**Hand-over after the visit: 3-inch FPV quadcopter**

The customer is a shop for model pilots. It sells ready-built craft to freestyle pilots and flying schools and wants 500 a year of a new one: four 3-inch rotors, flown through goggles by the picture from a camera in the nose. Its customers crash most days and repair at the field. A broken arm must come off with hand tools, without soldering.

What it must do:
- Fly on the packs they sell: four cells, 14.8 V (16.8 V full), 650 to 850 mAh, 65 to 85 g, with XT30 plugs.
- Stay under the 250 g limit at take-off with the 65 g pack.
- Lift at least four times its weight with the 85 g pack.
- Have electrics rated for 590 W at 14.8 V. Pilots use that for seconds at a time and average about 200 W.
- Survive 50 N upward at the end of any one arm, or 50 N straight on the nose.
- Shield the camera in a crash.
- Stand on hard flat ground on its feet alone.
- Fit a case compartment of 240 x 210 x 100 mm, ready to fly but without its pack.
- Work outdoors in dry weather, in air up to 40 °C.
- Be heard when it is lost in long grass.

What it must take:
- Their video set. The camera is 19 mm wide with M2 threads in its sides, and pilots reset its tilt by hand between 0 and 40 degrees up. The transmitter is 33 x 33 mm and 11.7 mm high, with M2 threads on a 20 mm square. Its antenna is 80 mm long.
- Their 868 MHz receiver, with a T antenna 152 mm across.

We would build it as a small workshop for plate and machined parts. We have no printer for soft plastics, and we mould no hard plastic thinner than 1 mm.

## Design

Directions: x to the craft's left, y to the tail, from the centre. Heights are from the ground unless stated.

**1. What the flying asks**
- I allow 170 g for the dry craft. With the 85 g pack that is 255 g, or 2.5 N. Four times that is 10 N, so each rotor must give 2.5 N.
- 50 N on one arm is a 20 g landing on one corner (50 / 2.5). This sizes the arms; flight loads are far smaller.

**2. A wide X, so the blades miss the transmitter**
- The motors stand 72 mm from the centre. The propellers sweep 75 mm.
- On a square X, each disc's inner edge would lie 50.9 - 37.6 = 13.3 mm from the centre line, inside the transmitter's half width of 16.5 mm.
- With the arms 38 degrees off the cross axis, that edge moves out to 19.2 mm. Front and rear discs still clear each other by 13.5 mm.

**3. Four loose arms**
- A one-piece X would be lighter by its screws, but one broken arm would scrap it and strip the whole craft. So each arm is separate, clamped between a bottom and a middle plate by two M2 screws from below.
- The arms are T700 carbon laminate, 3.5 mm thick. The worst section is at the outer screw hole: 50 x 63 / (7.4 x 3.5² / 6) = 208 MPa, against about 600. Full thrust of 3.6 N gives about 11 MPa there.
- A flat arm without countersinks can be turned over, so one shape serves all four corners. A centre key fills the gap between the roots.
- The inner screws are 25 mm long and also carry the circuit boards. That saves four screws, but changing an arm disturbs one board mount.

**4. Two floors under one deck**
- The boards sit on grommets, and the screws through them end 16.7 mm above the middle plate. The transmitter with the battery leads over it needs 15.8 mm. The rear bay is therefore 18 mm high.
- A 19 mm camera doesn't fit there. The nose stands on the bottom plate instead, one arm and one plate lower, which gives it 23.9 mm under the same flat deck.
- Both floors are 2.4 mm laminate and the deck is 2 mm.

**5. Rotors, and a limit on throttle**
- Propellers are bought: their outer blades are under 1 mm thick, which we can't mould. Five blades at 2.5 inch pitch are estimated to give 3.6 N for 0.031 N m at 31,000 rpm.
- The motor is a 1404 outrunner of 4,600 rpm/V driving directly. It gives 9.55 / 4600 = 2.1 mN m per ampere, so 17 A makes 0.035 N m. Two 2 x 5 x 2.5 ball bearings carry the shaft.
- On an unrestricted full pack it would pass 45,000 rpm, where the propeller asks 31 A of a motor rated for 18 A peak. Output is therefore limited to 60%: 31,000 / 4600 + 17 x 0.2 = 10.1 V of 16.8 V.
- Motor screws are M2 x 6: 3.5 mm of arm and 2.5 mm of thread. An 8 mm screw would reach the winding.

**6. Camera between two milled plates**
- Laminate side plates would need brackets, since a 2.4 mm edge leaves 0.2 mm beside an M2 thread. Aluminium 7075 plates with 5 mm rims leave 1.5 mm and take their screws directly.
- The lens's front rim swings 17.6 mm from the pivot, out to y -58.6. Plates ending at y -55 would leave it 3.6 mm out in front, so they reach y -59.5.
- The plates then stand up to 2.5 mm ahead of the lens's face, 10 mm to each side. A ray over the rim of the glass, 4.4 mm from the axis, clears them up to atan(5.6 / 2.5) = 66 degrees. They stay out of a picture 130 degrees wide.
- 50 N on one plate, 16 mm up, pulls its front screw with 50 x 16 / 8 = 100 N even without help from the deck. An M2 screw of class 10.9 bears about 1,700 N.
- The camera screws squeeze silicone inserts by 0.8 mm. Friction holds the tilt, and the pilot resets it with one key.
- At 40 degrees the lens rises through deck level, so the deck's front is notched back to y -41.

**7. Pack on the roof**
- Under the belly it would need legs taller than the pack. On the deck, 8 mm feet are enough.
- A 1.5 mm rubber pad lifts the pack over the 1.2 mm screw heads. A 15 mm strap passes round a waist in the deck.

**8. Power and heat**
- Four channels at 10 A and 14.8 V make 592 W. That is 40 A at the plug, which is rated for 30 A steady.
- A 470 µF capacitor stands between the battery pads of the speed controller, the lower board. The flight controller sits above it. An eight-wire harness joins them, and both ride on silicone grommets.
- There is no fan. The speed controller relies on the air of flight, and throttles back when it runs hot.

**9. Antennas and soft parts**
- Upright at the tail, the video antenna would end 105 mm high. Leaning back, at 49.5 degrees above the horizontal, it ends at 90 mm.
- The receiver antenna lies across under the nose, held by the bumper.
- Guards, bumper and tail mount are TPU. The guards' heels are the feet.

**Making, at 500 a year**
- Arms, key and three plates: routed from sheet. They are flat, with through openings and at most a small chamfer on the rim, and need no tooling of their own.
- Side plates: milled and tapped.
- Guards, bumper and tail mount: injection moulded. The tail mount's leaning antenna socket is drilled afterwards.
- Camera inserts: compression moulded silicone.
- Pad: die cut from self-adhesive sheet.
- Boards: etched and reflowed FR4.
- Bought: motors, propellers, screws, lock nuts, washers, cable ties, tape, harness plugs, press nuts, standoffs, grommets, capacitor, plug with 16 AWG leads, strap, buzzer, video set, receiver and antennas.

**Assembly**
1. Lay the bottom plate in a nest with the outer arm screws standing up. Add the arms, the key and the middle plate with its eight press nuts, then the stack screws.
2. Fit the standoffs, then the tail mount with its buzzer, the guards, motors and transmitter.
3. Solder the battery leads and capacitor to the speed controller on the bench. Seat it and solder the motor leads, which lie along the arms.
4. Solder the receiver, buzzer and transmitter leads to the flight controller. Seat it, stick down the receiver, plug in the harness, and fit the lock nuts and video antenna.
5. Join the camera and side plates and screw them down. Tie on the receiver antenna and fit the bumper.
6. Tape the arms. Fit the deck, pad and strap, and the propellers last.

To change an arm, take off the deck, one lock nut, two root screws and four motor screws, cut the tape, and move the guard to the new arm. At the front, the receiver antenna must be pushed aside to reach the motor screws. The motor stays soldered.

**Check against the brief**
- Take-off mass: to be weighed. The estimate is 170 + 65 = 235 g, before the buzzer's cell asked for below. The 85 g pack brings it to 255 g, over the limit.
- Thrust: 14.4 / 2.5 = 5.8 times the weight on a full pack. At 14.8 V the motors reach about 29,000 rpm, which gives 5.0 times. Met on paper; to be tested.
- 590 W: met by the four channels, at 592 W, but not shown for the plug. Held steadily it would overload the plug, which passes 444 W; whether it bears 40 A for seconds is to be settled with its maker before release. The average of 200 W takes 13.5 A of its 30 A: met. With output limited to 60%, full throttle takes 4 x 10.1 x 16 = 646 W on a full pack, but only about 4 x 8.9 x 13 = 460 W at 14.8 V.
- 50 N on an arm: met, 208 MPa, or about 420 at the edge of the screw hole, against about 600. 50 N on the nose: met on paper where a side plate takes it, with 100 N on its screw, though that screw's head sits on the bumper's soft floor. If the floor gives, the rear screw, 3 mm from the plate's heel, holds alone with 50 x 16 / 3 = 267 N. To be tested where the lens takes it.
- Camera shielded: missed, most of all at steep tilts. Against a flat wall the side plates touch at least 0.9 mm before the lens at every tilt from 0 to 40 degrees, and they meet a level branch first up to the deck's underside. Above about 20 degrees, though, the lens's upper edge rises past them, at 40 degrees by 3.7 mm, and a branch can strike it there. How to cover that edge without blocking the picture is to be worked out. A thin upright branch can still get in between the plates at any tilt; a bar across that gap, outside the picture, has yet to be designed. Whether the plates show in the customer's picture is to be tested.
- Tilt 0 to 40 degrees: met. The stops are at -28 and 56.
- Their packs' voltage and plug, video set and receiver antenna: met. The transmitter and capacitor bear 25 V, and the plug is an XT30. The camera has 20 mm between the plates, the transmitter an 18 mm bay, and the 152 mm antenna lies within the craft's 189 mm.
- Feet alone: met on flat ground, but the bumper clears it by only 1.8 mm.
- Case: met, 213 x 189 x 90 mm with the propellers' full sweep.
- Arm change without soldering: met, but it needs the deck off and fresh tape.
- 40 °C air: to be tested. In still air at rated load the speed controller would overheat. So it throttles back by a temperature sensor of its own, all four motors alike and never below what a landing takes, at the cost of thrust when hot. If it then lifts less than four times its weight in flight, the controller needs a heat sink.
- Found in grass: missed when a crash pulls the plug, since the buzzer sounds only while the pack is plugged in. It must be one with its own small cell. That takes a few of the 15 g left under the limit, and perhaps a larger seat in the tail mount. Which buzzer, and the room for it there, are to be worked out. Loudness is to be tested.
- Vibration: an arm is estimated to ring at 280 Hz, which the rotors pass at 16,800 rpm. To be tested.

The model that follows still has the buzzer without a cell, and nothing over the lens's upper edge at steep tilts or across the gap between the plates. All three hold up its release.

design.py (build123d, millimetres) builds the pieces and their assembly, and ends with product, the parts list, where each made piece names the folder of its shop programs. Its other words: bodies: what moves as one, the first standing still; joins: how the copies of a body hold; joints: a tree, each at 0 in the pose drawn; holds_by: the pair that keeps a setting, or hand, or load; stops: copies that meet at the end of a range; cables: drawn only; order: each copy with the way it comes from, and how far; show: about six seconds of the product at work; in_place: wound, tied or threaded where it sits; carries: the load of its use; yearly: how many are made in a year; spec: the ratings, loads, sizes and flows of such a product; drives: what moves each axis; tools: tool points with their payload; balances: it walks, flies, swims or balances. Part 1 of 2:

FILE: design.py
"""3-inch FPV freestyle quadcopter: carbon X frame, four 1404 outrunners, two-board stack, tilting camera."""
import functools
import math

from build123d import *

# x runs toward the craft's left side, y toward its tail. Outlines are (x, y, corner radius).

# ---- Layout
WHEELBASE = 144
MOTOR_R = WHEELBASE / 2
ARM_ANGLE = 38  # from the cross axis
ARM_T, PLATE_T, DECK_T = 3.5, 2.4, 2
BAY_H = 18  # between middle plate and deck
FOOT_H = 8  # floor to the arms' undersides
Z_ARM = FOOT_H
Z_BOTTOM = Z_ARM - PLATE_T
Z_MIDDLE = Z_ARM + ARM_T
Z_BAY = Z_MIDDLE + PLATE_T
Z_DECK = Z_BAY + BAY_H
Z_TOP = Z_DECK + DECK_T
NOSE_H = Z_DECK - Z_ARM
# name, bearing of the arm, hand (1: the rotor turns anticlockwise from above), bearing of the first blade
CORNERS = [("front left", -ARM_ANGLE, 1, 97), ("front right", 180 + ARM_ANGLE, -1, 172),
           ("rear left", ARM_ANGLE, -1, 231), ("rear right", 180 - ARM_ANGLE, 1, 22)]

# ---- Screws and hole patterns
M2, M2_PITCH, M2_CLEAR = 2, 0.4, 2.2
BUTTON_D, BUTTON_H, BUTTON_KEY = 3.5, 1.2, 1.3
CAP_D, CAP_H, CAP_KEY = 3.8, 2, 1.5
NUT_AF, NUT_H, NUT_COLLAR = 4, 1.6, (3.8, 0.6)
PRESS_HOLE, PRESS_SHANK, PRESS_DEPTH, PRESS_FLANGE_D, PRESS_FLANGE_H = 3.2, 3.25, 2, 4.4, 0.8
STANDOFF_AF, STANDOFF_THREAD = 3.5, 6
STACK, STACK_WIDE = 20, 25.5  # the two standard M2 board squares
ACCESS_D = 4  # passes the head of a screw on the wide square
ARM_SCREW = (18, 16.5)
POST_X, POST_Y = 12.5, 22
TAIL_POST = (10.25, 62)
CAGE_TOP_Y, CAGE_FRONT_Y, CAGE_REAR_Y = -41, -45, -37
VTX_Y = 41.5

# ---- Carbon plates
EDGE = 0.3  # chamfer
STUB = [(15.5, 6.5, 3), (24, 16.5, 0.8), (20, 22, 0.8)]  # over an arm's root
BOTTOM_HALF = [(0, -37.5, 1.2), (7, -44.5, 2), (10, -50, 1.5), (15.5, -50, 3), (15.5, -35, 2), (13, -31, 2), (13, -26, 2), (17, -21.5, 1.2),
               *[(x, -y, r) for x, y, r in STUB[::-1]], *STUB, (16, 20.5, 2), (0, 14.5, 3)]
BOTTOM_WINDOWS = [[(2, -26, 1.1), (6.5, -26, 1.1), (6.5, -19.5, 1.1), (2, -16, 1.1)],
                  [(1.5, -32, 1.1), (5.5, -38.5, 1.1), (8, -31, 1.1), (7.5, -27.5, 1.1), (1.5, -29.5, 1.1)]]
STRAP_SLOT = (13.5, 7, 1.5)  # x, length, width
MIDDLE_HALF = [(0, -14.5, 3), (16, -20.5, 2), *[(x, -y, r) for x, y, r in STUB[::-1]], *STUB, (15, 22.5, 1.5),
               (15, 33, 1.2), (13.5, 34.5, 1.1), (13.5, 37, 1.1), (15, 38.5, 1.2), (15, 44.5, 1.2), (13.5, 46, 1.1), (13.5, 48.5, 1.1),
               (15.5, 50.5, 1.2), (15.5, 56.5, 1.5), (13.5, 58.5, 1.5), (13, 68.5, 1.5), (8.5, 68.5, 1.5), (6, 64, 2), (3, 61.5, 1.5)]
MIDDLE_WINDOWS = [[(1.5, 24.5, 1.1), (7, 24.5, 1.1), (5, 29.5, 2), (4, 34.5, 1.1), (1.5, 34.5, 1.1)],
                  [(1.5, 39, 1.1), (6.5, 36, 1.1), (6.5, 47, 1.1), (1.5, 44, 1.1)],
                  [(1.5, 48.5, 1.1), (4, 48.5, 1.1), (5, 53.5, 2), (7, 58.5, 1.1), (1.5, 58.5, 1.1)]]
MIDDLE_DIAMOND = [(0, 12, 1.2), (6.5, 17.5, 1.2), (0, 23, 1.2)]
DECK_WAIST = 13.5  # half its width where the strap lies
DECK_HALF = [(6, -41, 1.5), (11, -47, 1.5), (15.5, -45, 2.5), (15.5, -38.5, 3), (14, -35.5, 3), (14, -26.5, 3), (16, -23.5, 3), (16, -13, 2),
             (DECK_WAIST, -10, 1.5), (DECK_WAIST, 15, 1.5), (16, 19, 2), (16, 25, 2), (DECK_WAIST, 27.5, 1.5), (DECK_WAIST, 56, 2), (14.5, 58, 2), (14.5, 66.5, 2),
             (11, 70.5, 2), (7, 69, 2), (5, 61, 2)]
DECK_NOSE_WINDOWS = [[(5, -38, 0.8), (0, -32.5, 0.8)], [(0, -23.5, 2.5), (6.8, -17, 1.2), (5.5, -14.5, 1.2)]]  # halves, on the centre line
DECK_SIDE_WINDOW = [(1.5, -30, 0.8), (8, -36, 0.8), (8, -24.5, 0.8)]
DECK_VENT = [(2.5, -3, 1.1), (7.5, -5.5, 1.1), (7.5, 5.5, 1.1), (2.5, 3, 1.1)]
VENT_FIRST, VENT_PITCH, VENT_COUNT = -4.5, 13, 5
PAD_W, PAD_FRONT, PAD_REAR, PAD_T, PAD_R = 21.2, -13, 56.5, 1.5, 2.5  # the pack lies clear of the screw heads

# ---- Arm, along its own x from the craft's centre
SHANK_FROM, SHANK_TO = (30, -1.75, 8), (58, -0.5, 7)  # x, centre line, width
ARM_ROOT = [(22, -7, 5), (11, -6, 1.5), (9, -1.8, 1.5), (11, 2.5, 1.5), (16.5, 4, 3)]
ARM_TIP = [(60, 3, 4), (67, 8, 3), (70.5, 8, 2), (73.5, 6.7, 1.5), (78.5, 7.5, 1.5), (87.5, -3.5, 1.5), (85, -6.5, 1.5),
           (77.5, -7, 2), (73.5, -6.3, 1.5), (67.5, -8, 3), (61, -4, 4)]
SHAFT_HOLE = 4
KEY_SIZE, KEY_HOLE, KEY_PLAY = (18, 21), 4, 0.05

# ---- Guards and mounts: TPU 95A, and these moulded
GUARD_PLAN = [(72.5, 8.5, 0.5), (75, 9.3, 2), (79.5, 9.3, 2), (89.5, -3, 2.5), (86.5, -8.5, 2.5), (81, -8.3, 3), (78, -9, 3), (72.5, -8, 0.5)]
GUARD_SCALLOP = [(70, 5.8, 0), (77, 5.8, 2), (78.7, 3.3, 2), (77, 0, 1.5), (78.7, -3.3, 2), (77, -5.5, 2), (70, -5.5, 0)]  # round the motor screws
GUARD_PARTING = 78.5  # the heel's back, where the mould parts
GUARD_HEEL = [(GUARD_PARTING, 7.5, 0), (88.8, -3.2, 2), (86, -7.8, 2), (GUARD_PARTING, -7.9, 0)]
GUARD_SOLE = [(GUARD_PARTING, 2.5, 0), (83.6, -2, 1.2), (82.4, -4.2, 1.2), (GUARD_PARTING, -4.3, 0)]
GUARD_SKIN, GUARD_TIGHT, BUMPER_PLAY, LEAD_IN = 1.2, 0.1, 0.2, 0.5  # tight and play: on each side
BUMPER_HALF = [(6.5, -48.5, 2), (10.5, -52.3, 2), (17.5, -52.3, 4.5), (17.5, -42.9, 1)]
BUMPER_FLOOR, BUMPER_LIP = 1.5, 2.4
SKID_X, SKID_W, CLIP_TIGHT = 5.5, 4.5, 0.2  # two skids under the nose clip the receiver antenna to the plate
SKID = [(-47.5, 0, 0), (-47.5, -BUMPER_FLOOR, 0), (-44.5, -3.8, 2), (-37.5, -3.8, 1), (-37.5, 0, 0)]  # y, height under the bottom plate
TAIL_H = BAY_H + 0.2  # the deck squeezes it
TAIL_CHEEK = [(59, 0, 0), (77.5, 0, 1.5), (81, 6, 2), (70.5, TAIL_H, 1), (59, TAIL_H, 0)]  # y, height over the middle plate
TAIL_CHEEK_X, TAIL_CHEEK_T, TAIL_SLEEVE_D, TAIL_SLEEVE_BORE = 13.5, 2.2, 6.4, 3.6  # the bore is stretched over the hexagon's corners
TAIL_TUBE_D, TAIL_TUBE_L, TAIL_TIGHT = 7.5, 7, 0.4  # tight: on the antenna's stem, the battery leads and the buzzer
TAIL_WEB, TAIL_WALL, COAX_HOLE = (8.5, 3), (70.3, 2.4, 12.5), 2.8  # web: width, thickness; wall under it: y, thickness, height
COMB_Y, COMB_SIZE = 60.2, (2.4, 7.5)  # strain relief: thickness, height

# ---- Camera cage, as (y, height over the bottom plate)
CAGE_GAP, CAGE_T, CAGE_WEB, CAGE_BEVEL = 20, 5, 1.4, 1.6
CAGE_PROFILE = [(-51, 0, 1.5), (-34, 0, 0), (-34, 8, 2.2), (-28, 17, 2), (-28, 22.5, 2), (-35, 22.5, 2.2), (-37, NOSE_H, 1), (-55, NOSE_H, 1.5), (-59.5, 16, 3), (-59.5, 6, 2)]  # ahead of the lens at every tilt used
CAGE_RECESS = [(-50.5, 3.5, 1.6), (-25, 3.5, 0), (-25, 26, 0), (-38, 26, 0), (-38, 20.4, 1), (-53.5, 20.4, 1.6), (-56.5, 15.2, 1.6), (-56.5, 7.6, 1.6)]
PIVOT_Y, PIVOT_H = -41, 12
INSERT_PLAN = [(-8, -2.8, 1.6), (2.8, -2.8, 1.6), (2.8, 2.8, 1.6), (-1.5, 5.5, 1.6), (-8, 0, 1.6)]  # about the pivot
INSERT_SLOT = (-4.6, -0.6, 3.6, 1.4)  # second camera position: y, z, length, width
OVALS, OVAL_SIZE, OVAL_SLOT = [(-33, 19), (-40.5, 6)], (6, 3.4), (4, 1.4)
INSERT_FLANGE, INSERT_LAP, INSERT_PROUD, INSERT_TIGHT = 0.5, 0.6, 0.6, 0.2
CLAMP_PROUD, INSERT_SQUEEZE, WASHER_D, WASHER_T = 1, 0.8, 5, 0.3  # the camera screw squeezes the large insert through a washer

# ---- Camera: 19 mm micro size, M2 side threads
CAMERA_W, CAMERA_FRONT, CAMERA_BACK, CAMERA_TILT = 19, 4.5, 5.5, 18
LENS_D, LENS_REACH, LENS_GLASS = 14, 16.3, 7.5
CAMERA_SEAM, LENS_RING, SEAM = 2.5, 11, 0.3  # between the case's halves, ahead of the pivot; round the lens's retaining ring; width and depth
TILT_RANGE, TILT_USED = (-28, 56), (0, 40)  # from the bumper to the deck; in flight

# ---- Motor 1404: four M2 on a 9 mm circle, T-mount seat with two M2 5 mm apart
MOTOR_PCD, MOTOR_H, BELL_D, BASE_D, BASE_T = 9, 12.3, 18.2, 15.5, 2.5
STATOR_D, STATOR_H, STATOR_Z, TEETH, POLES, AIR_GAP = 14, 4, 4.1, 9, 12, 0.2
TUBE_D, TUBE_H = 6, 8.6
BEARING_D, BEARING_H, BEARING_Z = 5, 2.5, 0.9  # MR52ZZ
RING_Z, RING_H, RING_T = 3.2, 5.6, 0.6
SHAFT_D, STUD_D, STUD_H, SEAT_D, SEAT_T, PROP_SCREWS = 2, 1.5, 4.2, 8.4, 2.6, 5
CLIP_Z, CLIP_T, CLIP_GROOVE = 0.2, 0.4, 1.5
TOOTH_W, YOKE_R, SHOE_R = 1.3, 3.8, 6.4
SPOKES, BELL_WINDOW = 6, [(4.7, -1.9, 0.5), (7, -3.4, 0.6), (8, 0, 2), (7, 3.4, 0.6), (4.7, 1.9, 0.5)]

KV, WINDING_OHMS, PEAK_AMPS, PEAK_RPM, FULL_VOLTS = 4600, 0.2, 17, 31000, 16.8
OUTPUT_LIMIT = math.floor(100 * (PEAK_RPM / KV + PEAK_AMPS * WINDING_OHMS) / FULL_VOLTS)  # per cent of the pack's voltage that full throttle gives a motor

# ---- Propeller: a catalogue consumable, 3 inch, five blades, T-mount
BLADES, HUB_D, HUB_H, HUB_DRAFT = 5, 10.5, 6, 1
HUB_BORE, HUB_LEAD_IN = STUD_D - 0.01, 0.3  # a light push fit that centres it on the stud
HUB_CORE_D, HUB_CORE_R, HUB_CORE_DEPTH = 1.8, 3, 3
# radius; leading edge y, z; trailing edge y, z; thickness; camber; thickness of the trailing edge. The first five rows flare into the hub,
# and the root lies in line with the blade's pull: 13 MPa at full throttle, 22 at 40
BLADE_ROWS = [(2.5, 1.2, 4.2, -1.2, 3, 2.6, 0, 1.2), (4.4, 2.4, 4.6, -2.4, 2.5, 3.2, 0, 1.5), (5.2, 2.9, 4.9, -2.9, 2.4, 3, 0, 1.3),
              (5.7, 2.9, 5, -2.8, 2.4, 2.5, 0.05, 0.9), (6.6, 3.2, 5.3, -3.1, 2.3, 2.1, 0.1, 0.6), (9, 4.6, 5.9, -4.3, 1.7, 1.6, 0.2, 0.4),
              (12, 5.9, 6.3, -5.7, 1.1, 1.25, 0.35, 0.3), (16, 6.6, 6.5, -6.6, 0.8, 1, 0.5, 0.3), (21, 6.7, 6.3, -6.6, 0.9, 0.8, 0.5, 0.3),
              (27, 6.2, 5.8, -6.1, 1.5, 0.65, 0.45, 0.3), (32, 5.4, 5.4, -5.3, 2.1, 0.55, 0.35, 0.3), (35.5, 4.7, 5.1, -4.6, 2.5, 0.5, 0.3, 0.3),
              (36.8, 4.1, 4.9, -4.2, 2.7, 0.45, 0.25, 0.3), (37.4, 3, 4.7, -3.4, 3, 0.4, 0.15, 0.3)]
ROOT_WRAP = 16  # inside this radius the sections curve round the hub

# ---- Board stack
BOARD_T, BOARD_HOLE, BOARD_R = 1.6, 3, 3
ESC_SIZE, ESC_TAB, FC_SIZE = (31, 31), (19, 8), (29, 30)
GROMMET_D, GROMMET_LIP = 4.5, 2.5  # as squeezed by the lock nuts; a free lip is 2.8
Z_GROMMET = Z_BAY + PRESS_FLANGE_H
GROMMET_H = BOARD_T + 2 * GROMMET_LIP
Z_ESC = Z_GROMMET + GROMMET_LIP
Z_FC = Z_ESC + GROMMET_H
PHASE_X, PHASE_PITCH = 14.1, 2.5  # six motor pads along each side
BATTERY_PAD, BATTERY_HOLE = (6.8, 18.5), 2.5
CAN_D, CAN_L, CAN_Y, CAN_PITCH, CAN_LEG, CAN_HOLE = 8, 11.5, 19.8, 3.5, 0.6, 0.8  # the capacitor stands between the battery pads
RX_PADS = [(x, -13.6) for x in (-6.6, -5.1, 5.1, 6.6)]  # under the flight controller: 5 V, ground, two serial lines
VTX_PADS = [(13, y) for y in (6.3, 4.5, 2.7, 0.9)]  # on top of it: battery, ground, two serial lines
BUZZER_PADS = [(13.1, y) for y in (4.9, 6.7)]  # under it: 5 V, switched ground
SOCKET_SIZE, SOCKET_FRONT, PLUG_TIGHT, HARNESS_WIRES = (10, 4.3, 2.9), -14.5, 0.04, 8  # JST SH, 1 mm pitch

# ---- Video and radio
VTX_W, VTX_H, VTX_FOOT, VTX_SOCKETS = 33, 10.5, 1.2, (3, -7)  # sockets along its left side: supply, data
AERIAL_AT, AERIAL_RISE, AERIAL_D, AERIAL_L, AERIAL_HEAD = (74.3, Z_BAY + 12.2), 49.5, 4.4, 68, (15, 11)  # at: y, z where it meets the tail mount's web
AERIAL_SUNK = 1.5  # into the web
RX_SIZE, RX_AT = (12, 12, 4), (-4.2, -24.2)
DIPOLE_Y = (CAGE_FRONT_Y + CAGE_REAR_Y) / 2  # between the heads of the nose screws
DIPOLE_HALF, DIPOLE_D, DIPOLE_SWEEP, DIPOLE_HUB, DIPOLE_STEM = 75, 2.4, 1, (42, 4, 2.8), (3, 12)
Z_DIPOLE = Z_BOTTOM - DIPOLE_HUB[2] / 2
TIE_Y, TIE_W, TIE_T = -31.2, 2.5, 0.8
BUZZER_D, BUZZER_H, BUZZER_AT, BUZZER_MOUTH, BUZZER_WIRE = 9, 5.5, (6.2, 66.8, Z_BAY + 5.2), 7.5, 1.2
WIRE_TIE_X, WIRE_TIE_Y = (6.5, 15), 43.8  # from a window of the middle plate round its edge

# ---- Supply
XT30_SIZE, XT30_PINS, XT30_AT, XT30_RISE = (10.2, 5.2, 10.5), 5, (75.3, Z_TOP + 11.6), 59  # the XT30 plug's standard face
LEAD_D, PHASE_D, SIGNAL_D, LEAD_TAPER = 3, 1.3, 0.9, (32, 50)  # between these y the battery leads draw together
SLEEVE_D, SLEEVE_L, CUP_SLEEVE = 3.5, 29, (4, 2.5, 10)  # heat-shrink through the deck's notch; over the solder cups: diameter, from, to
Z_LEADS = Z_BAY + VTX_FOOT + VTX_H + 2.6
STRAP_W, STRAP_T, BUCKLE_WIRE = 15, 1.2, 1.6


def over_deck(*points):
    return [(x, Z_TOP + height) for x, height in points]


BUCKLE_BARS = over_deck((-24, -1.4), (-28.5, 3.6))
STRAP_INNER = over_deck((DECK_WAIST + STRAP_T / 2, 7.9), (6.5, 15.4), (-3, 19.6), (-14, 18.6), (-24.5, 11.1))
STRAP_OUTER = over_deck((-33.5, 8.6), (-28.5, 15.6), (-16, 20.6), (-2.7, 20.6), (7.1, 16.2), (15, 8.4), (19.5, 0.1), (23.5, -12.9))
WRAP_T, WRAP_ROWS = 0.4, [(1, 4), (9, 1.6), (28, 1.6)]  # along the shank; room for the wires over the arm
LEAD_SLEEVE, LEAD_SLEEVE_SPAN, LEAD_SLEEVE_T = (4.3, 1.4), (28.1, 34), 0.25  # round a motor's three leads: room inside; along the shank


def outline(points, plane=Plane.XY):
    """A face through corners (x, y, radius): straight sides, joined by arcs."""
    corners = []
    for before, (x, y, radius), after in zip(points[-1:] + points[:-1], points, points[1:] + points[:1]):
        at = Vector(x, y)
        back, on = (Vector(*before[:2]) - at).normalized(), (Vector(*after[:2]) - at).normalized()
        reach = radius / math.tan(math.radians(back.get_angle(on)) / 2)
        corners.append((at + back * reach, -back, at + on * reach))
    edges = [Edge.make_tangent_arc(start, way, end) for start, way, end in corners if (end - start).length > 1e-6]
    for (_, _, end), (start, way, _) in zip(corners, corners[1:] + corners[:1]):
        assert (start - end).dot(way) > 1e-6, f"the radii near {start} overlap"
        edges.append(Edge.make_line(end, start))
    face = Face(Wire(edges))
    return plane * (face if face.normal_at().Z > 0 else -face)


def flipped(points):
    return [(-x, y, r) for x, y, r in reversed(points)]


def whole(half):
    """Both sides of an outline that is symmetric about the centre line."""
    return half + flipped([p for p in half if p[0]])


def pair(x, y):
    return [(x, y), (-x, y)]


def four(x, y, centre=0):
    return pair(x, centre - y) + pair(x, centre + y)


def turned(x, y, angle):
    v = Vector(x, y).rotate(Axis.Z, angle)
    return v.X, v.Y


def both_sides(windows):
    return [w for window in windows for w in (window, flipped(window))]


VENTS = both_sides([[(x, y + VENT_FIRST + k * VENT_PITCH, r) for x, y, r in DECK_VENT] for k in range(VENT_COUNT)])
STACK_SCREWS, ARM_SCREWS = four(STACK / 2, STACK / 2), four(*ARM_SCREW)
VTX_SCREWS = four(STACK / 2, STACK / 2, VTX_Y)
FRONT_POSTS, REAR_POSTS = pair(POST_X, -POST_Y), pair(POST_X, POST_Y) + pair(*TAIL_POST)
DECK_SCREWS = pair(POST_X, CAGE_TOP_Y) + FRONT_POSTS + REAR_POSTS
MOTOR_HOLES = [turned(MOTOR_PCD / 2, 0, 45 + 90 * k) for k in range(4)]
ARM_PLAN = [(SHANK_FROM[0], SHANK_FROM[1] - SHANK_FROM[2] / 2, 0), *ARM_ROOT, (SHANK_FROM[0], SHANK_FROM[1] + SHANK_FROM[2] / 2, 8),
            (SHANK_TO[0], SHANK_TO[1] + SHANK_TO[2] / 2, 0), *ARM_TIP, (SHANK_TO[0], SHANK_TO[1] - SHANK_TO[2] / 2, 0)]


def carbon_plate(plan, thickness, windows, holes, slots=(), bevels=()):
    """A routed plate. holes: {diameter: places}; bevels: the faces (0 under, -1 top) whose rims are chamfered."""
    with BuildPart() as plate:
        extrude(outline(plan), amount=thickness)
        for face in bevels:
            chamfer(plate.faces().sort_by(Axis.Z)[face].edges(), EDGE)
        with BuildSketch():
            if windows:
                add([outline(window) for window in windows])
            for diameter, places in holes.items():
                with Locations(*places):
                    Circle(diameter / 2)
            for x, length, width in slots:
                with Locations(*pair(x, 0)):
                    SlotOverall(length, width, rotation=90)
        extrude(amount=thickness, mode=Mode.SUBTRACT)
    return plate.part


ROOT_HOLES = [turned(x, -y, ARM_ANGLE) for x, y in ((STACK / 2,) * 2, (STACK_WIDE / 2,) * 2, ARM_SCREW)]
ARM_HOLES = {M2_CLEAR: ROOT_HOLES + [(MOTOR_R + x, y) for x, y in MOTOR_HOLES], SHAFT_HOLE: [(MOTOR_R, 0)]}
WIDE_HOLES = four(STACK_WIDE / 2, STACK_WIDE / 2)
BOTTOM_HOLES = {M2_CLEAR: STACK_SCREWS + ARM_SCREWS + FRONT_POSTS + pair(POST_X, CAGE_FRONT_Y) + pair(POST_X, CAGE_REAR_Y), ACCESS_D: WIDE_HOLES}
MIDDLE_HOLES = {M2_CLEAR: WIDE_HOLES + REAR_POSTS + VTX_SCREWS + pair(STACK / 2, VTX_Y) + [(x, y + VTX_Y) for x, y in WIDE_HOLES],
                PRESS_HOLE: STACK_SCREWS + ARM_SCREWS}


def make_arm():
    return carbon_plate(ARM_PLAN, ARM_T, [], ARM_HOLES)


def make_centre_key():
    root = offset(outline(ARM_PLAN), KEY_PLAY)
    with BuildPart() as key:
        with BuildSketch() as plan:
            Rectangle(*KEY_SIZE)
            for _, bearing, hand, _ in CORNERS:
                add(Rot(0, 0, bearing) * Rot(90 - 90 * hand, 0, 0) * root, mode=Mode.SUBTRACT)
            fillet([v for v in plan.vertices() if abs(v.X) > KEY_SIZE[0] / 2 - 0.01 or abs(v.Y) > KEY_SIZE[1] / 2 - 0.01], 0.5)
            Circle(KEY_HOLE / 2, mode=Mode.SUBTRACT)
        extrude(amount=ARM_T)
    return key.part


def make_bottom_plate():
    return carbon_plate(whole(BOTTOM_HALF), PLATE_T, both_sides(BOTTOM_WINDOWS), BOTTOM_HOLES, [STRAP_SLOT], bevels=[0])


def make_middle_plate():
    return carbon_plate(whole(MIDDLE_HALF), PLATE_T, both_sides(MIDDLE_WINDOWS) + [whole(MIDDLE_DIAMOND)], MIDDLE_HOLES, bevels=[-1])


def make_top_plate():
    windows = [whole(w) for w in DECK_NOSE_WINDOWS] + both_sides([DECK_SIDE_WINDOW]) + VENTS
    return carbon_plate(whole(DECK_HALF), DECK_T, windows, {M2_CLEAR: DECK_SCREWS}, bevels=[0, -1])  # battery leads and strap pass its lower edge


PAD_PLAN = whole([(PAD_W / 2, PAD_FRONT, PAD_R), (PAD_W / 2, PAD_REAR, PAD_R)])


def make_battery_pad():
    with BuildPart() as pad:
        extrude(outline(PAD_PLAN), amount=PAD_T)
        extrude([outline(vent) for vent in VENTS], amount=PAD_T, mode=Mode.SUBTRACT)
    return pad.part


# The side plates and their inserts lie flat: x is the craft's y, y the height, z points outward.
INSERT_WINDOW = [(PIVOT_Y + y, PIVOT_H + z, r) for y, z, r in INSERT_PLAN]
CAGE_TAPS = [(CAGE_FRONT_Y, 0, 1), (CAGE_REAR_Y, 0, 1), (CAGE_TOP_Y, NOSE_H, -1)]  # y, face, way in
CAGE_LUG = 3.5  # length of thread


@functools.cache
def make_side_plate_left():
    with BuildPart() as plate:
        extrude(outline(CAGE_PROFILE), amount=CAGE_T)
        extrude(outline(CAGE_RECESS, Plane.XY.offset(CAGE_WEB)), amount=CAGE_T, mode=Mode.SUBTRACT)
        for (ax, ay, _), (bx, by, _) in zip(CAGE_PROFILE[-3:], CAGE_PROFILE[-2:] + CAGE_PROFILE[:1]):
            along = Vector(bx - ax, by - ay).normalized()
            section = Plane((ax, ay, CAGE_T), x_dir=Vector(0, 0, 1).cross(along), z_dir=along)
            extrude(outline([(-1, -CAGE_BEVEL - 1, 0), (CAGE_BEVEL + 1, 1, 0), (-1, 1, 0)], section), amount=25, both=True, mode=Mode.SUBTRACT)
        extrude(outline(INSERT_WINDOW), amount=CAGE_T, mode=Mode.SUBTRACT)
        with BuildSketch():
            with Locations(*OVALS):
                SlotOverall(*OVAL_SIZE)
        extrude(amount=CAGE_T, mode=Mode.SUBTRACT)
        for y, face, way in CAGE_TAPS:
            with BuildSketch(Plane((y, face, POST_X - CAGE_GAP / 2), z_dir=(0, way, 0))):
                Circle(M2 / 2)
            extrude(amount=CAGE_LUG + 0.5, mode=Mode.SUBTRACT)
    return plate.part


def make_side_plate_right():
    with BuildPart() as plate:
        add(mirror(make_side_plate_left(), Plane.YZ, mode=Mode.PRIVATE))
    return plate.part


def make_camera_insert_left():
    plug, flange = (offset(outline(INSERT_PLAN), more) for more in (INSERT_TIGHT, INSERT_LAP))
    with BuildPart() as insert:
        extrude(plug, amount=CAGE_WEB + CLAMP_PROUD)
        extrude(flange, amount=-INSERT_FLANGE)
        with BuildSketch():
            Circle(M2_CLEAR / 2)
            with Locations(INSERT_SLOT[:2]):
                SlotOverall(*INSERT_SLOT[2:])
        extrude(amount=CAGE_T, both=True, mode=Mode.SUBTRACT)
    return insert.part


def make_camera_insert_right():
    with BuildPart() as insert:
        add(mirror(make_camera_insert_left(), Plane.YZ, mode=Mode.PRIVATE))
    return insert.part


def make_oval_insert():
    with BuildPart() as insert:
        with BuildSketch():
            SlotOverall(*[size + 2 * INSERT_TIGHT for size in OVAL_SIZE])
        extrude(amount=CAGE_WEB + INSERT_PROUD)
        with BuildSketch():
            SlotOverall(*[size + 2 * INSERT_LAP for size in OVAL_SIZE])
        extrude(amount=-INSERT_FLANGE)
        with BuildSketch():
            SlotOverall(*OVAL_SLOT)
        extrude(amount=CAGE_T, both=True, mode=Mode.SUBTRACT)
    return insert.part


@functools.cache
def guard_outside():
    with BuildPart() as shoe:
        extrude(outline(GUARD_PLAN, Plane.XY.offset(-GUARD_SKIN)), amount=ARM_T + 2 * GUARD_SKIN)
        chamfer(shoe.faces().sort_by(Axis.Z)[-1].edges(), 0.4)
        loft([outline(GUARD_HEEL, Plane.XY.offset(-GUARD_SKIN)), outline(GUARD_SOLE, Plane.XY.offset(-FOOT_H))])
    return shoe.part


@functools.cache
def make_arm_guard_a():
    """A shoe stretched over the arm's horn; its wings bed in the waist of the motor pad."""
    tip, shoe = offset(outline(ARM_PLAN), -GUARD_TIGHT), guard_outside()
    with BuildPart() as guard:
        add(shoe)
        extrude(Pos(0, 0, GUARD_TIGHT) * tip, amount=ARM_T - 2 * GUARD_TIGHT, mode=Mode.SUBTRACT)
        extrude(outline(GUARD_SCALLOP), amount=GUARD_SKIN, both=True, mode=Mode.SUBTRACT)
        with BuildSketch(Plane.XY.offset(ARM_T - GUARD_TIGHT)):  # room for the motor
            with Locations((MOTOR_R, 0)):
                Circle(BELL_D / 2)
                Rectangle(BASE_T * 4, BELL_D + 2)
        extrude(amount=2 * GUARD_SKIN, mode=Mode.SUBTRACT)
    return guard.part


def make_arm_guard_b():
    with BuildPart() as guard:
        add(mirror(make_arm_guard_a(), Plane.XZ, mode=Mode.PRIVATE))
    return guard.part


def dipole_groove():
    """Open toward the plate, and a little smaller than the antenna's hub."""
    width, depth = (size - CLIP_TIGHT for size in DIPOLE_HUB[1:])
    return outline([(DIPOLE_Y + side * width / 2, z, r) for side, z, r in ((-1, 0, 0), (-1, -depth, 1.2), (1, -depth, 1.2), (1, 0, 0))], Plane.YZ)


def make_nose_bumper():
    plate, groove = offset(outline(whole(BOTTOM_HALF)), BUMPER_PLAY), dipole_groove()
    with BuildPart() as bumper:
        extrude(outline(whole(BUMPER_HALF), Plane.XY.offset(-BUMPER_FLOOR)), amount=BUMPER_FLOOR + PLATE_T + BUMPER_LIP)
        chamfer(bumper.faces().sort_by(Axis.Z)[0].edges(), 0.4)
        extrude(plate, amount=PLATE_T + BUMPER_LIP, mode=Mode.SUBTRACT)
        with Locations((0, CAGE_FRONT_Y, PLATE_T - 0.1)):  # only the outer cheeks rise past the plate
            Box(CAGE_GAP + 2 * CAGE_T + 1, 20, 5, align=(Align.CENTER, Align.CENTER, Align.MIN), mode=Mode.SUBTRACT)
        for x in (SKID_X, -SKID_X - SKID_W):
            extrude(outline(SKID, Plane.YZ.offset(x)), amount=SKID_W)
        extrude(groove, amount=SKID_X + SKID_W, both=True, mode=Mode.SUBTRACT)
        with Locations(*pair(POST_X, CAGE_FRONT_Y)):
            Hole(M2_CLEAR / 2)
    return bumper.part


def leaning(at, rise):
    """A plane on the centre line at (y, z), its normal leaning back at that rise."""
    return Plane((0, *at), x_dir=(1, 0, 0), z_dir=(0, *turned(1, 0, rise)))


TAIL_SOCKET = leaning((AERIAL_AT[0], AERIAL_AT[1] - Z_BAY), AERIAL_RISE)
TAIL_INNER = TAIL_CHEEK_X - TAIL_CHEEK_T
COAX_DEPTH = 10


def tail_blank():
    """Two sleeves that grip the tail standoffs, with a boss for the video antenna, a comb for the battery leads and a clip for the buzzer."""
    wall_y, wall_t, wall_h = TAIL_WALL
    with BuildPart() as mount:
        for x in (TAIL_INNER, -TAIL_CHEEK_X):
            extrude(outline(TAIL_CHEEK, Plane.YZ.offset(x)), amount=TAIL_CHEEK_T)
        with BuildSketch():
            with Locations(*pair(*TAIL_POST)):
                Circle(TAIL_SLEEVE_D / 2)
        extrude(amount=TAIL_H)
        with BuildSketch(Plane.XZ.offset(-COMB_Y)):
            with Locations((0, TAIL_H)):
                Rectangle(2 * TAIL_POST[0], COMB_SIZE[1], align=(Align.CENTER, Align.MAX))
            with Locations(*pair(XT30_PINS / 2, TAIL_H)):
                SlotCenterToCenter(2 * (Z_BAY + TAIL_H - Z_LEADS), SLEEVE_D - TAIL_TIGHT, rotation=90, mode=Mode.SUBTRACT)
        extrude(amount=COMB_SIZE[0] / 2, both=True)
        with BuildSketch(Plane.XZ.offset(-wall_y)):
            Rectangle(2 * TAIL_INNER, wall_h, align=(Align.CENTER, Align.MIN))
            with Locations((BUZZER_AT[0], BUZZER_AT[2] - Z_BAY)):
                Circle((BUZZER_D - TAIL_TIGHT) / 2, mode=Mode.SUBTRACT)
                Rectangle(BUZZER_MOUTH, BUZZER_D, align=(Align.CENTER, Align.MAX), mode=Mode.SUBTRACT)
        extrude(amount=wall_t / 2, both=True)
        with BuildSketch(TAIL_SOCKET):
            Rectangle(2 * TAIL_INNER, TAIL_WEB[0])
        extrude(amount=-TAIL_WEB[1])
        with BuildSketch(TAIL_SOCKET):
            Circle(TAIL_TUBE_D / 2)
        extrude(amount=TAIL_TUBE_L)
        with Locations(*[Pos(*post) * Rot(180, 0, 0) for post in pair(*TAIL_POST)]):
            CounterSinkHole(TAIL_SLEEVE_BORE / 2, TAIL_SLEEVE_BORE / 2 + LEAD_IN, TAIL_H)
    return mount.part


def make_tail_mount():
    stem, blank = (AERIAL_D - TAIL_TIGHT) / 2, tail_blank()
    with BuildPart() as mount:
        add(blank)
        with Locations(TAIL_SOCKET.offset(TAIL_TUBE_L)):
            CounterSinkHole(stem, stem + LEAD_IN, TAIL_TUBE_L + AERIAL_SUNK, 90)
            Hole(COAX_HOLE / 2, TAIL_TUBE_L + COAX_DEPTH)
    return mount.part


ESC_PLAN = whole([(ESC_SIZE[0] / 2, -ESC_SIZE[1] / 2, BOARD_R), (ESC_SIZE[0] / 2, ESC_SIZE[1] / 2, BOARD_R),
                  (ESC_TAB[0] / 2, ESC_SIZE[1] / 2, 1), (ESC_TAB[0] / 2, ESC_SIZE[1] / 2 + ESC_TAB[1], 2)])
FC_PLAN = whole([(FC_SIZE[0] / 2, -FC_SIZE[1] / 2, BOARD_R), (FC_SIZE[0] / 2, FC_SIZE[1] / 2, BOARD_R)])


CAN_LEGS = pair(CAN_PITCH / 2, CAN_Y)


def bare_board(plan, holes):
    with BuildPart() as board:
        extrude(outline(plan), amount=BOARD_T)
        for diameter, places in holes.items():
            with Locations(*places):
                Hole(diameter / 2)
    return board.part


def make_speed_controller():
    return bare_board(ESC_PLAN, {BOARD_HOLE: STACK_SCREWS, BATTERY_HOLE: pair(*BATTERY_PAD), CAN_HOLE: CAN_LEGS})


def make_flight_controller():
    return bare_board(FC_PLAN, {BOARD_HOLE: STACK_SCREWS})


# ---- Bought parts
def turned_part(profile):
    """A round part from its half section (radius, z, corner radius)."""
    with BuildPart() as part:
        revolve(outline([(*p, 0)[:3] for p in profile], Plane.XZ), Axis.Z)
    return part.part


def ring(bore, outside, z, height):
    return turned_part([(bore / 2, z), (outside / 2, z), (outside / 2, z + height), (bore / 2, z + height)])


def make_button_screw(length):
    with BuildPart() as screw:
        with BuildSketch(Plane.XZ):
            with BuildLine():
                Polyline((0.9, BUTTON_H), (0, BUTTON_H), (0, -length), (0.8, -length), (M2 / 2, 0.2 - length), (M2 / 2, 0), (BUTTON_D / 2, 0), (BUTTON_D / 2, 0.3))
                RadiusArc((BUTTON_D / 2, 0.3), (0.9, BUTTON_H), -BUTTON_D / 2)
            make_face()
        revolve(axis=Axis.Z)
        with BuildSketch(Plane.XY.offset(BUTTON_H)):
            RegularPolygon(BUTTON_KEY / 2, 6, major_radius=False)
        extrude(amount=-0.9, mode=Mode.SUBTRACT)
    return screw.part


def make_cap_screw(length):
    with BuildPart() as screw:
        add(turned_part([(0, -length), (0.8, -length), (M2 / 2, 0.2 - length), (M2 / 2, 0), (CAP_D / 2, 0), (CAP_D / 2, CAP_H, 0.3), (0, CAP_H)]))
        with BuildSketch(Plane.XY.offset(CAP_H)):
            RegularPolygon(CAP_KEY / 2, 6, major_radius=False)
        extrude(amount=-1.1, mode=Mode.SUBTRACT)
    return screw.part


def make_nut():
    with BuildPart() as nut:
        with BuildSketch():
            RegularPolygon(NUT_AF / 2, 6, major_radius=False)
            Circle(M2 / 2, mode=Mode.SUBTRACT)
        extrude(amount=NUT_H)
        add(ring(M2, NUT_COLLAR[0], NUT_H, NUT_COLLAR[1]))  # holds the nylon insert
    return nut.part


def make_washer():
    return ring(M2_CLEAR, WASHER_D, 0, WASHER_T)


def make_press_nut():
    return turned_part([(M2 / 2, -PRESS_DEPTH), (PRESS_SHANK / 2 - 0.3, -PRESS_DEPTH), (PRESS_SHANK / 2, 0.3 - PRESS_DEPTH), (PRESS_SHANK / 2, 0),
                        (PRESS_FLANGE_D / 2, 0), (PRESS_FLANGE_D / 2, PRESS_FLANGE_H, 0.2), (M2 / 2, PRESS_FLANGE_H)])


def make_standoff(length):
    with BuildPart() as standoff:
        with BuildSketch():
            RegularPolygon(STANDOFF_AF / 2, 6, major_radius=False)
        extrude(amount=length)
        with Locations((0, 0, 0), (0, 0, length)):
            Cylinder(M2 / 2, 2 * STANDOFF_THREAD, mode=Mode.SUBTRACT)
    return standoff.part


def make_grommet():
    lip, waist = GROMMET_D / 2, BOARD_HOLE / 2
    return turned_part([(M2 / 2, 0), (lip, 0, 0.4), (lip, GROMMET_LIP), (waist, GROMMET_LIP), (waist, GROMMET_LIP + BOARD_T),
                        (lip, GROMMET_LIP + BOARD_T), (lip, GROMMET_H, 0.4), (M2 / 2, GROMMET_H)])


def make_harness_socket():
    w, d, h = SOCKET_SIZE
    with BuildPart() as socket:
        Box(w, d, h, align=(Align.CENTER, Align.MIN, Align.MIN))
        with Locations((0, 0, 0.6)):
            Box(w - 1.4, 3, h - 1, align=(Align.CENTER, Align.MIN, Align.MIN), mode=Mode.SUBTRACT)
    return socket.part


def make_harness_plug():
    w, _, h = SOCKET_SIZE
    with BuildPart() as plug:
        with Locations((0, 0, 0.6)):
            Box(w - 1.4 + PLUG_TIGHT, 3, h - 1, align=(Align.CENTER, Align.MIN, Align.MIN))
            Box(w, 1.5, h - 1, align=(Align.CENTER, Align.MAX, Align.MIN))
    return plug.part


def make_motor_base():
    upper = TUBE_H - BEARING_H
    with BuildPart() as base:
        with BuildSketch() as foot:
            Circle(BASE_D / 2)
            with PolarLocations(BASE_D / 2, 4):  # air inlets; the leads leave by one
                Circle(2.8, mode=Mode.SUBTRACT)
            fillet(foot.vertices(), 0.5)
        extrude(amount=BASE_T)
        add(ring(0, TUBE_D, 0, TUBE_H))
        add(ring(0, TUBE_D + 0.6, 0, STATOR_Z))  # shoulder under the stator
        add(turned_part([(0, 0), (BEARING_D / 2, 0), (BEARING_D / 2, BEARING_Z + BEARING_H), (2.1, BEARING_Z + BEARING_H), (2.1, upper),
                         (BEARING_D / 2, upper), (BEARING_D / 2, TUBE_H), (0, TUBE_H)]), mode=Mode.SUBTRACT)
        with Locations(*MOTOR_HOLES):
            Hole(M2 / 2)
    return base.part


def make_stator_core():
    with BuildPart() as core:
        with BuildSketch(Plane.XY.offset(STATOR_Z)):
            Circle(STATOR_D / 2)
            Circle(SHOE_R, mode=Mode.SUBTRACT)
            with PolarLocations(SHOE_R, TEETH, 180 / TEETH):  # slot mouths
                Rectangle(2, 1.1, mode=Mode.SUBTRACT)
            with PolarLocations((YOKE_R + SHOE_R) / 2, TEETH):
                Rectangle(SHOE_R - YOKE_R + 0.6, TOOTH_W)
            Circle(YOKE_R)
            Circle(TUBE_D / 2, mode=Mode.SUBTRACT)
        extrude(amount=STATOR_H)
    return core.part


def make_stator_winding():
    with BuildPart() as coil:
        with BuildSketch(Plane.YZ.offset(YOKE_R + 0.2)):
            with Locations((0, STATOR_Z + STATOR_H / 2)):
                RectangleRounded(2.8, STATOR_H + 2.2, 1.1)
                Rectangle(TOOTH_W, STATOR_H, mode=Mode.SUBTRACT)
        extrude(amount=2.2)
    with BuildPart() as winding:
        with PolarLocations(0, TEETH):
            add(coil.part)
        add(ring(2 * YOKE_R - 0.4, 2 * YOKE_R + 1, STATOR_Z - 0.8, 0.5))  # links from coil to coil
    return winding.part


def make_motor_bearing():
    a, b = SHAFT_D / 2, BEARING_D / 2
    return turned_part([(a, 0), (a + 0.45, 0), (a + 0.45, 0.2), (b - 0.4, 0.2), (b - 0.4, 0), (b, 0), (b, BEARING_H), (b - 0.4, BEARING_H),
                        (b - 0.4, BEARING_H - 0.2), (a + 0.45, BEARING_H - 0.2), (a + 0.45, BEARING_H), (a, BEARING_H)])


def make_bell_ring():
    return ring(BELL_D - 2 * RING_T, BELL_D, RING_Z, RING_H)


def make_bell_magnets():
    bore, outside = STATOR_D + 2 * AIR_GAP, BELL_D - 2 * RING_T
    with BuildPart() as magnets:
        add(ring(bore, outside, STATOR_Z - 0.4, STATOR_H + 0.8))
        with PolarLocations(outside / 2 - 1.2, POLES):  # twelve arcs on one film of glue
            Box(2, 0.6, 2 * MOTOR_H, mode=Mode.SUBTRACT)
    return magnets.part


def make_bell_cap():
    rim, seat, top = BELL_D / 2, SEAT_D / 2, RING_Z + RING_H
    with BuildPart() as cap:
        add(turned_part([(SHAFT_D / 2, TUBE_H), (1.4, TUBE_H), (1.4, MOTOR_H - SEAT_T), (seat, MOTOR_H - SEAT_T), (seat + 0.6, top + 1.6), (rim - 1.4, top + 0.7),
                         (rim - 1.2, top), (rim, top), (rim, top + 0.8), (rim - 1, top + 1.7), (seat, MOTOR_H - 0.8), (seat, MOTOR_H), (SHAFT_D / 2, MOTOR_H)]))
        extrude([outline(BELL_WINDOW, Plane.XY.rotated((0, 0, 30 + 360 * k / SPOKES))) for k in range(SPOKES)], amount=MOTOR_H, mode=Mode.SUBTRACT)
        with Locations(*pair(PROP_SCREWS / 2, 0)):
            Hole(M2 / 2, 2 * MOTOR_H)
    return cap.part


def make_motor_shaft():
    r, end = SHAFT_D / 2, MOTOR_H + STUD_H
    return turned_part([(0, -0.3), (r, -0.3), (r, CLIP_Z), (CLIP_GROOVE / 2, CLIP_Z), (CLIP_GROOVE / 2, CLIP_Z + CLIP_T), (r, CLIP_Z + CLIP_T),
                        (r, MOTOR_H), (STUD_D / 2, MOTOR_H), (STUD_D / 2, end, 0.3), (0, end)])


def make_shaft_washer():
    return ring(SHAFT_D, 3, CLIP_Z + CLIP_T, BEARING_Z - CLIP_Z - CLIP_T)


def make_shaft_clip():
    with BuildPart() as clip:
        add(ring(CLIP_GROOVE, 3.6, CLIP_Z, CLIP_T))
        Box(4, 1.2, 2, align=(Align.MIN, Align.CENTER, Align.CENTER), mode=Mode.SUBTRACT)
    return clip.part


def blade_point(row, share, side=0):
    """A point of a blade's section, that share of the chord behind its nose: side 1 on its back, -1 on its face, 0 between."""
    radius, lead_y, lead_z, trail_y, trail_z, thick, camber, edge = row
    y, along = lead_y + (trail_y - lead_y) * share, min(max(share, 0), 1)
    half = math.sqrt(along) * (2.6 * (1 - along) * (thick - 0.6 * edge) + edge) / 2  # a round nose, thickest at a third of the chord
    wrap = 0 if row == BLADE_ROWS[0] else min(max((ROOT_WRAP - radius) / (ROOT_WRAP - HUB_D / 2), 0), 1)
    return Vector(math.sqrt(radius ** 2 - wrap * y ** 2), y, lead_z + (trail_z - lead_z) * share + 4 * camber * share * (1 - share) + side * half)


def blade_section(row):
    steps = list(range(-8, 9))
    points = [blade_point(row, (k / 8) ** 2, math.copysign(1, k)) for k in steps]
    return Wire([Edge.make_spline(points, parameters=steps), Edge.make_line(points[-1], points[0])])


def blade():
    return Solid.make_loft([blade_section(row) for row in BLADE_ROWS])


@functools.cache
def make_propeller_ccw():
    one = blade()
    with BuildPart() as propeller:
        with BuildSketch():
            Circle(HUB_D / 2)
        extrude(amount=HUB_H, taper=HUB_DRAFT)
        with PolarLocations(0, BLADES):
            add(one)
        with Locations(Rot(180, 0, 0)):  # T-mount: 1.5 mm stud and two M2 screws
            CounterSinkHole(HUB_BORE / 2, HUB_BORE / 2 + HUB_LEAD_IN, HUB_H, 90)
        with Locations(*pair(PROP_SCREWS / 2, 0)):
            Hole(M2_CLEAR / 2)
        with Locations((0, HUB_CORE_R, HUB_H), (0, -HUB_CORE_R, HUB_H)):
            Hole(HUB_CORE_D / 2, HUB_CORE_DEPTH)
    return propeller.part


def make_propeller_cw():
    with BuildPart() as propeller:
        add(mirror(make_propeller_ccw(), Plane.XZ, mode=Mode.PRIVATE))
    return propeller.part


# The camera looks along its z; the pivot is its x.
def make_camera_case():
    with BuildPart() as case:
        with BuildSketch(Plane.XY.offset(-CAMERA_BACK)):
            RectangleRounded(CAMERA_W, CAMERA_W, 2.2)
        extrude(amount=CAMERA_BACK + CAMERA_FRONT)
        chamfer(case.faces().sort_by(Axis.Z)[0].edges(), 1.6)
        chamfer(case.faces().sort_by(Axis.Z)[-1].edges(), 0.7)
        with BuildSketch(Plane.XY.offset(-CAMERA_BACK)):  # cover over the cable's plug
            RectangleRounded(13, 11, 1.5)
        extrude(amount=-2)
        with BuildSketch(Plane.XY.offset(CAMERA_SEAM)):
            Rectangle(CAMERA_W + 1, CAMERA_W + 1)
            RectangleRounded(CAMERA_W - 2 * SEAM, CAMERA_W - 2 * SEAM, 2.2 - SEAM, mode=Mode.SUBTRACT)
        extrude(amount=SEAM, mode=Mode.SUBTRACT)
        add(ring(0, LENS_D + 1, CAMERA_FRONT, 2))
        with Locations(Plane.YZ.offset(CAMERA_W / 2), Plane.YZ.offset(-CAMERA_W / 2)):
            Cylinder(M2 / 2, 7, mode=Mode.SUBTRACT)
    return case.part


def make_camera_lens():
    z, r = CAMERA_FRONT + 2, LENS_D / 2
    with BuildPart() as lens:
        add(turned_part([(0, z), (r, z), (r, z + 2), (6, z + 2), (6, LENS_REACH - 5.5), (r - 0.4, LENS_REACH - 5.5), (r, LENS_REACH - 5), (r, LENS_REACH, 0.5),
                         (LENS_GLASS / 2 + 0.6, LENS_REACH), (LENS_GLASS / 2, LENS_REACH - 0.6), (LENS_GLASS / 2, LENS_REACH - 1.5), (0, LENS_REACH - 1.5)]))
        add(ring(LENS_RING, LENS_RING + 2 * SEAM, LENS_REACH - SEAM, SEAM), mode=Mode.SUBTRACT)
        with Locations((0, 0, z + 1.2)):
            with PolarLocations(r, 24):  # grip of the focus lock ring
                Box(0.8, 0.8, 1.6, mode=Mode.SUBTRACT)
    return lens.part


def make_camera_glass():
    with BuildPart() as glass:
        with BuildSketch(Plane.XZ):
            with BuildLine():
                Polyline((0, LENS_REACH - 0.1), (0, LENS_REACH - 1.5), (LENS_GLASS / 2, LENS_REACH - 1.5), (LENS_GLASS / 2, LENS_REACH - 0.9))
                TangentArc((0, LENS_REACH - 0.1), (LENS_GLASS / 2, LENS_REACH - 0.9), tangent=(1, 0))
            make_face()
        revolve(axis=Axis.Z)
    return glass.part


VTX_COVER = (VTX_H - BOARD_T) / 2


def make_transmitter_base():
    with BuildPart() as base:
        with BuildSketch(Plane.XY.offset(VTX_FOOT)):
            RectangleRounded(VTX_W, VTX_W, 3)
        extrude(amount=VTX_COVER)
        chamfer(base.faces().sort_by(Axis.Z)[0].edges(), 0.6)
        with BuildSketch():
            with Locations(*STACK_SCREWS):
                Circle(2.2)
        extrude(amount=VTX_FOOT)
        with Locations(*STACK_SCREWS):
            Hole(M2 / 2, 4.5)
    return base.part


def make_transmitter_board():
    with BuildPart() as board:
        with BuildSketch(Plane.XY.offset(VTX_FOOT + VTX_COVER)):
            RectangleRounded(VTX_W - 0.6, VTX_W - 0.6, 3)
        extrude(amount=BOARD_T)
    return board.part

def make_transmitter_cover():
    z = VTX_FOOT + VTX_COVER + BOARD_T
    with BuildPart() as cover:
        with BuildSketch(Plane.XY.offset(z)):
            RectangleRounded(VTX_W, VTX_W, 3)
        extrude(amount=VTX_COVER)
        chamfer(cover.faces().sort_by(Axis.Z)[-1].edges(), 0.6)
        with Locations((0, 0, z + VTX_COVER)):
            with GridLocations(3, 0, 7, 1):  # cooling fins
                Box(1.6, VTX_W - 8, 2, mode=Mode.SUBTRACT)
        with Locations(*[(VTX_W / 2, y, z + VTX_COVER / 2) for y in VTX_SOCKETS]):  # notches for the sockets
            Box(9, 8, VTX_COVER, mode=Mode.SUBTRACT)
    return cover.part


def make_transmitter_socket():
    with BuildPart() as socket:
        with Locations((VTX_W / 2 + 0.3, 0, VTX_FOOT + VTX_COVER + BOARD_T + 1.5)):
            Box(4.6, 7.4, 3, align=(Align.MAX, Align.CENTER, Align.CENTER))
            Box(1, 6.2, 1.8, align=(Align.MAX, Align.CENTER, Align.CENTER), mode=Mode.SUBTRACT)
    return socket.part


def make_video_antenna():
    r, (head, height) = AERIAL_D / 2, AERIAL_HEAD
    return turned_part([(0, -AERIAL_SUNK), (r, -AERIAL_SUNK, 0.3), (r, AERIAL_L - 4), (r + 0.5, AERIAL_L - 3.5), (r + 0.5, AERIAL_L, 1), (head / 2, AERIAL_L, 1.5),
                        (head / 2, AERIAL_L + height, 1.5), (0, AERIAL_L + height)])


def make_receiver():
    with BuildPart() as receiver:
        Box(*RX_SIZE, align=(Align.CENTER, Align.CENTER, Align.MIN))
        fillet(receiver.edges().filter_by(Axis.X), 1.2)
    return receiver.part


def make_receiver_antenna():
    """A T dipole; its flat hub and its stem lie against the bottom plate."""
    with BuildPart() as dipole:
        with BuildSketch(Plane.YZ):
            SlotOverall(*DIPOLE_HUB[1:])
        extrude(amount=DIPOLE_HUB[0] / 2, both=True)
        Box(*DIPOLE_STEM, DIPOLE_HUB[2], align=(Align.CENTER, Align.MIN, Align.CENTER))
        reach = DIPOLE_HALF - DIPOLE_HUB[0] / 2 + 1
        rod = turned_part([(0, 0), (DIPOLE_D / 2, 0), (DIPOLE_D / 2, reach - 8), (2, reach - 8, 0.4), (2, reach + 1, 1.8), (0, reach + 1)])
        for side in (1, -1):
            add(Plane((side * (DIPOLE_HUB[0] / 2 - 1), 0, 0), z_dir=(side, -math.tan(math.radians(DIPOLE_SWEEP)), 0)) * rod)
    return dipole.part


def closed_tie(width, height):
    with BuildPart() as tie:
        with BuildSketch(Plane.XZ):
            RectangleRounded(width + 2 * TIE_T, height + 2 * TIE_T, TIE_T)
            Rectangle(width, height, mode=Mode.SUBTRACT)
        extrude(amount=TIE_W / 2, both=True)
        with Locations((width / 2 + 2, 0, -height / 2 + 1)):  # ratchet head
            Box(3.5, 3.8, 3)
    return tie.part


def make_cable_tie():
    return closed_tie(DIPOLE_STEM[0] + 0.1, DIPOLE_HUB[2] + PLATE_T)


def make_wire_tie():
    return closed_tie(WIRE_TIE_X[1] - WIRE_TIE_X[0], BUZZER_WIRE + PLATE_T)


def make_buzzer():
    r = BUZZER_D / 2
    return turned_part([(0, 0), (r, 0, 0.3), (r, BUZZER_H, 0.5), (1, BUZZER_H), (1, BUZZER_H - 0.8), (0, BUZZER_H - 0.8)])


def make_xt30_housing():
    w, t, h = XT30_SIZE
    with BuildPart() as housing:
        extrude(outline([(-w / 2, -t / 2, 1.5), (w / 2, -t / 2, 0.6), (w / 2, t / 2, 0.6), (-w / 2, t / 2, 1.5)]), amount=h)  # keyed by its round side
        with BuildSketch(Plane.XY.offset(h)):
            RectangleRounded(w - 1.4, t - 1.4, 1)
        extrude(amount=-6, mode=Mode.SUBTRACT)
        with Locations((0, t / 2, 1.2), (0, -t / 2, 1.2)):  # finger grips
            Box(w - 3, 1, 2.4, mode=Mode.SUBTRACT)
        with Locations((w / 2, 0, 1.9), (-w / 2, 0, 1.9)):
            Box(0.8, t, 1, mode=Mode.SUBTRACT)
        with Locations(*pair(XT30_PINS / 2, 0)):
            Hole(1)
    return housing.part


def make_xt30_pin():
    return turned_part([(0, 0), (1, 0), (1, XT30_SIZE[2] - 0.8, 0.7), (0, XT30_SIZE[2] - 0.8)])


LEAD_BEND = 3 * LEAD_D


def make_battery_lead(side):
    """16 AWG silicone wire from its pad, over the transmitter and up through the deck's notch to the plug. It is sleeved from the comb on, and passes 1.7 from the deck's edge."""
    x, way = side * XT30_PINS / 2, Vector(0, *turned(1, 0, XT30_RISE))
    start, end = Vector(side * BATTERY_PAD[0], BATTERY_PAD[1], Z_ESC + BOARD_T), Vector(x, *XT30_AT)
    knee = end - way * ((end.Z - Z_LEADS) / way.Z)
    with BuildLine() as line:
        FilletPolyline(start, (start.X, start.Y, Z_LEADS), (start.X, LEAD_TAPER[0], Z_LEADS), (x, LEAD_TAPER[1], Z_LEADS), knee, end, radius=LEAD_BEND)
    path = line.wire()
    sleeved = 1 - SLEEVE_L / path.length
    with BuildPart() as lead:
        for run, diameter in ((path.trim(0, sleeved), LEAD_D), (path.trim(sleeved, 1), SLEEVE_D)):
            with BuildSketch(Plane(run @ 0, z_dir=run % 0)):
                Circle(diameter / 2)
            sweep(path=run)
        with BuildSketch(Plane(start)):  # stripped end, with the solder round it
            Circle(BATTERY_HOLE / 2 - 0.1)
        extrude(amount=-BOARD_T)
        with BuildSketch(Plane(end, z_dir=-way).offset(CUP_SLEEVE[1])):
            Circle(CUP_SLEEVE[0] / 2)
        extrude(amount=CUP_SLEEVE[2] - CUP_SLEEVE[1])
    return lead.part


def make_capacitor():
    r = CAN_D / 2
    with BuildPart() as can:
        add(turned_part([(0, 0), (r, 0, 0.5), (r, 1.8), (r - 0.4, 2.4), (r, 3), (r, CAN_L, 0.5), (0, CAN_L)]))
        with BuildSketch():
            with Locations(*pair(CAN_PITCH / 2, 0)):
                Circle(CAN_LEG / 2)
        extrude(amount=-BOARD_T - 0.5)
    return can.part


def band(path):
    """The section of webbing that follows a line."""
    return Face(path.offset_2d(STRAP_T / 2))


def make_battery_strap():
    """Sewn round one bar of the buckle, under the deck, over the top, through the buckle and back on itself."""
    (ax, az), (bx, bz) = BUCKLE_BARS
    under, edge, r = Z_DECK - STRAP_T / 2, DECK_WAIST + STRAP_T / 2, (BUCKLE_WIRE + STRAP_T) / 2
    with BuildLine() as inner:
        FilletPolyline((ax + r, under), (edge, under), *STRAP_INNER, (bx + r, bz), radius=[STRAP_T / 2 + 0.05] + [12] * len(STRAP_INNER))
    with BuildLine() as outer:
        FilletPolyline((bx - r, bz), *STRAP_OUTER, radius=[5, 7] + [14] * (len(STRAP_OUTER) - 3))
    with BuildPart() as strap:
        with BuildSketch(Plane.XZ):
            add(band(inner.wire()))
            add(band(outer.wire()))
            with Locations(*BUCKLE_BARS):
                Circle(BUCKLE_WIRE / 2 + STRAP_T + 0.1)
                Circle(BUCKLE_WIRE / 2, mode=Mode.SUBTRACT)
        extrude(amount=STRAP_W / 2, both=True)
        with BuildSketch(Plane.YZ.offset(STRAP_OUTER[-2][0] - 1)):  # rounded tongue
            with Locations((0, STRAP_OUTER[-1][1] + 2)):
                Rectangle(STRAP_W + 2, 8)
            with Locations((0, STRAP_OUTER[-1][1] + 0.3)):
                RectangleRounded(STRAP_W + 0.4, 20, 5.5, align=(Align.CENTER, Align.MIN), mode=Mode.SUBTRACT)
        extrude(amount=10, mode=Mode.SUBTRACT)
    return strap.part


def make_strap_buckle():
    half = STRAP_W / 2 + 2.2
    a, b = BUCKLE_BARS
    with BuildPart() as buckle:
        with BuildLine() as path:
            FilletPolyline(*[(x, y, z) for (x, z), y in ((a, -half), (a, half), (b, half), (b, -half))], radius=2, close=True)
        with BuildSketch(Plane(path.wire() @ 0, z_dir=path.wire() % 0)):
            Circle(BUCKLE_WIRE / 2)
        sweep()
    return buckle.part


SHANK_RUN = Vector(SHANK_TO[0] - SHANK_FROM[0], SHANK_TO[1] - SHANK_FROM[1])
SHANK_ANGLE = math.degrees(math.atan2(SHANK_RUN.Y, SHANK_RUN.X))


def wrap_section(x, rise, skin):
    half = (SHANK_FROM[2] + (SHANK_TO[2] - SHANK_FROM[2]) * x / SHANK_RUN.length) / 2 + 0.05 + skin
    return outline(whole([(half, -skin, skin), (half, ARM_T + skin / 2, 0), (2.4 + skin, ARM_T + rise + skin, 0.5 + skin)]), Plane.YZ.offset(x))


def make_arm_wrap():
    with BuildPart() as wrap:
        loft([wrap_section(x, rise, WRAP_T) for x, rise in WRAP_ROWS], ruled=True)
        loft([wrap_section(x, rise, 0) for x, rise in WRAP_ROWS], ruled=True, mode=Mode.SUBTRACT)
    return wrap.part


def make_lead_sleeve():
    with BuildPart() as sleeve:
        with BuildSketch(Plane.YZ.offset(LEAD_SLEEVE_SPAN[0])):
            with Locations((0, ARM_T + LEAD_SLEEVE[1] / 2 + LEAD_SLEEVE_T)):
                SlotOverall(*[size + 2 * LEAD_SLEEVE_T for size in LEAD_SLEEVE])
                SlotOverall(*LEAD_SLEEVE, mode=Mode.SUBTRACT)
        extrude(amount=LEAD_SLEEVE_SPAN[1] - LEAD_SLEEVE_SPAN[0])
    return sleeve.part
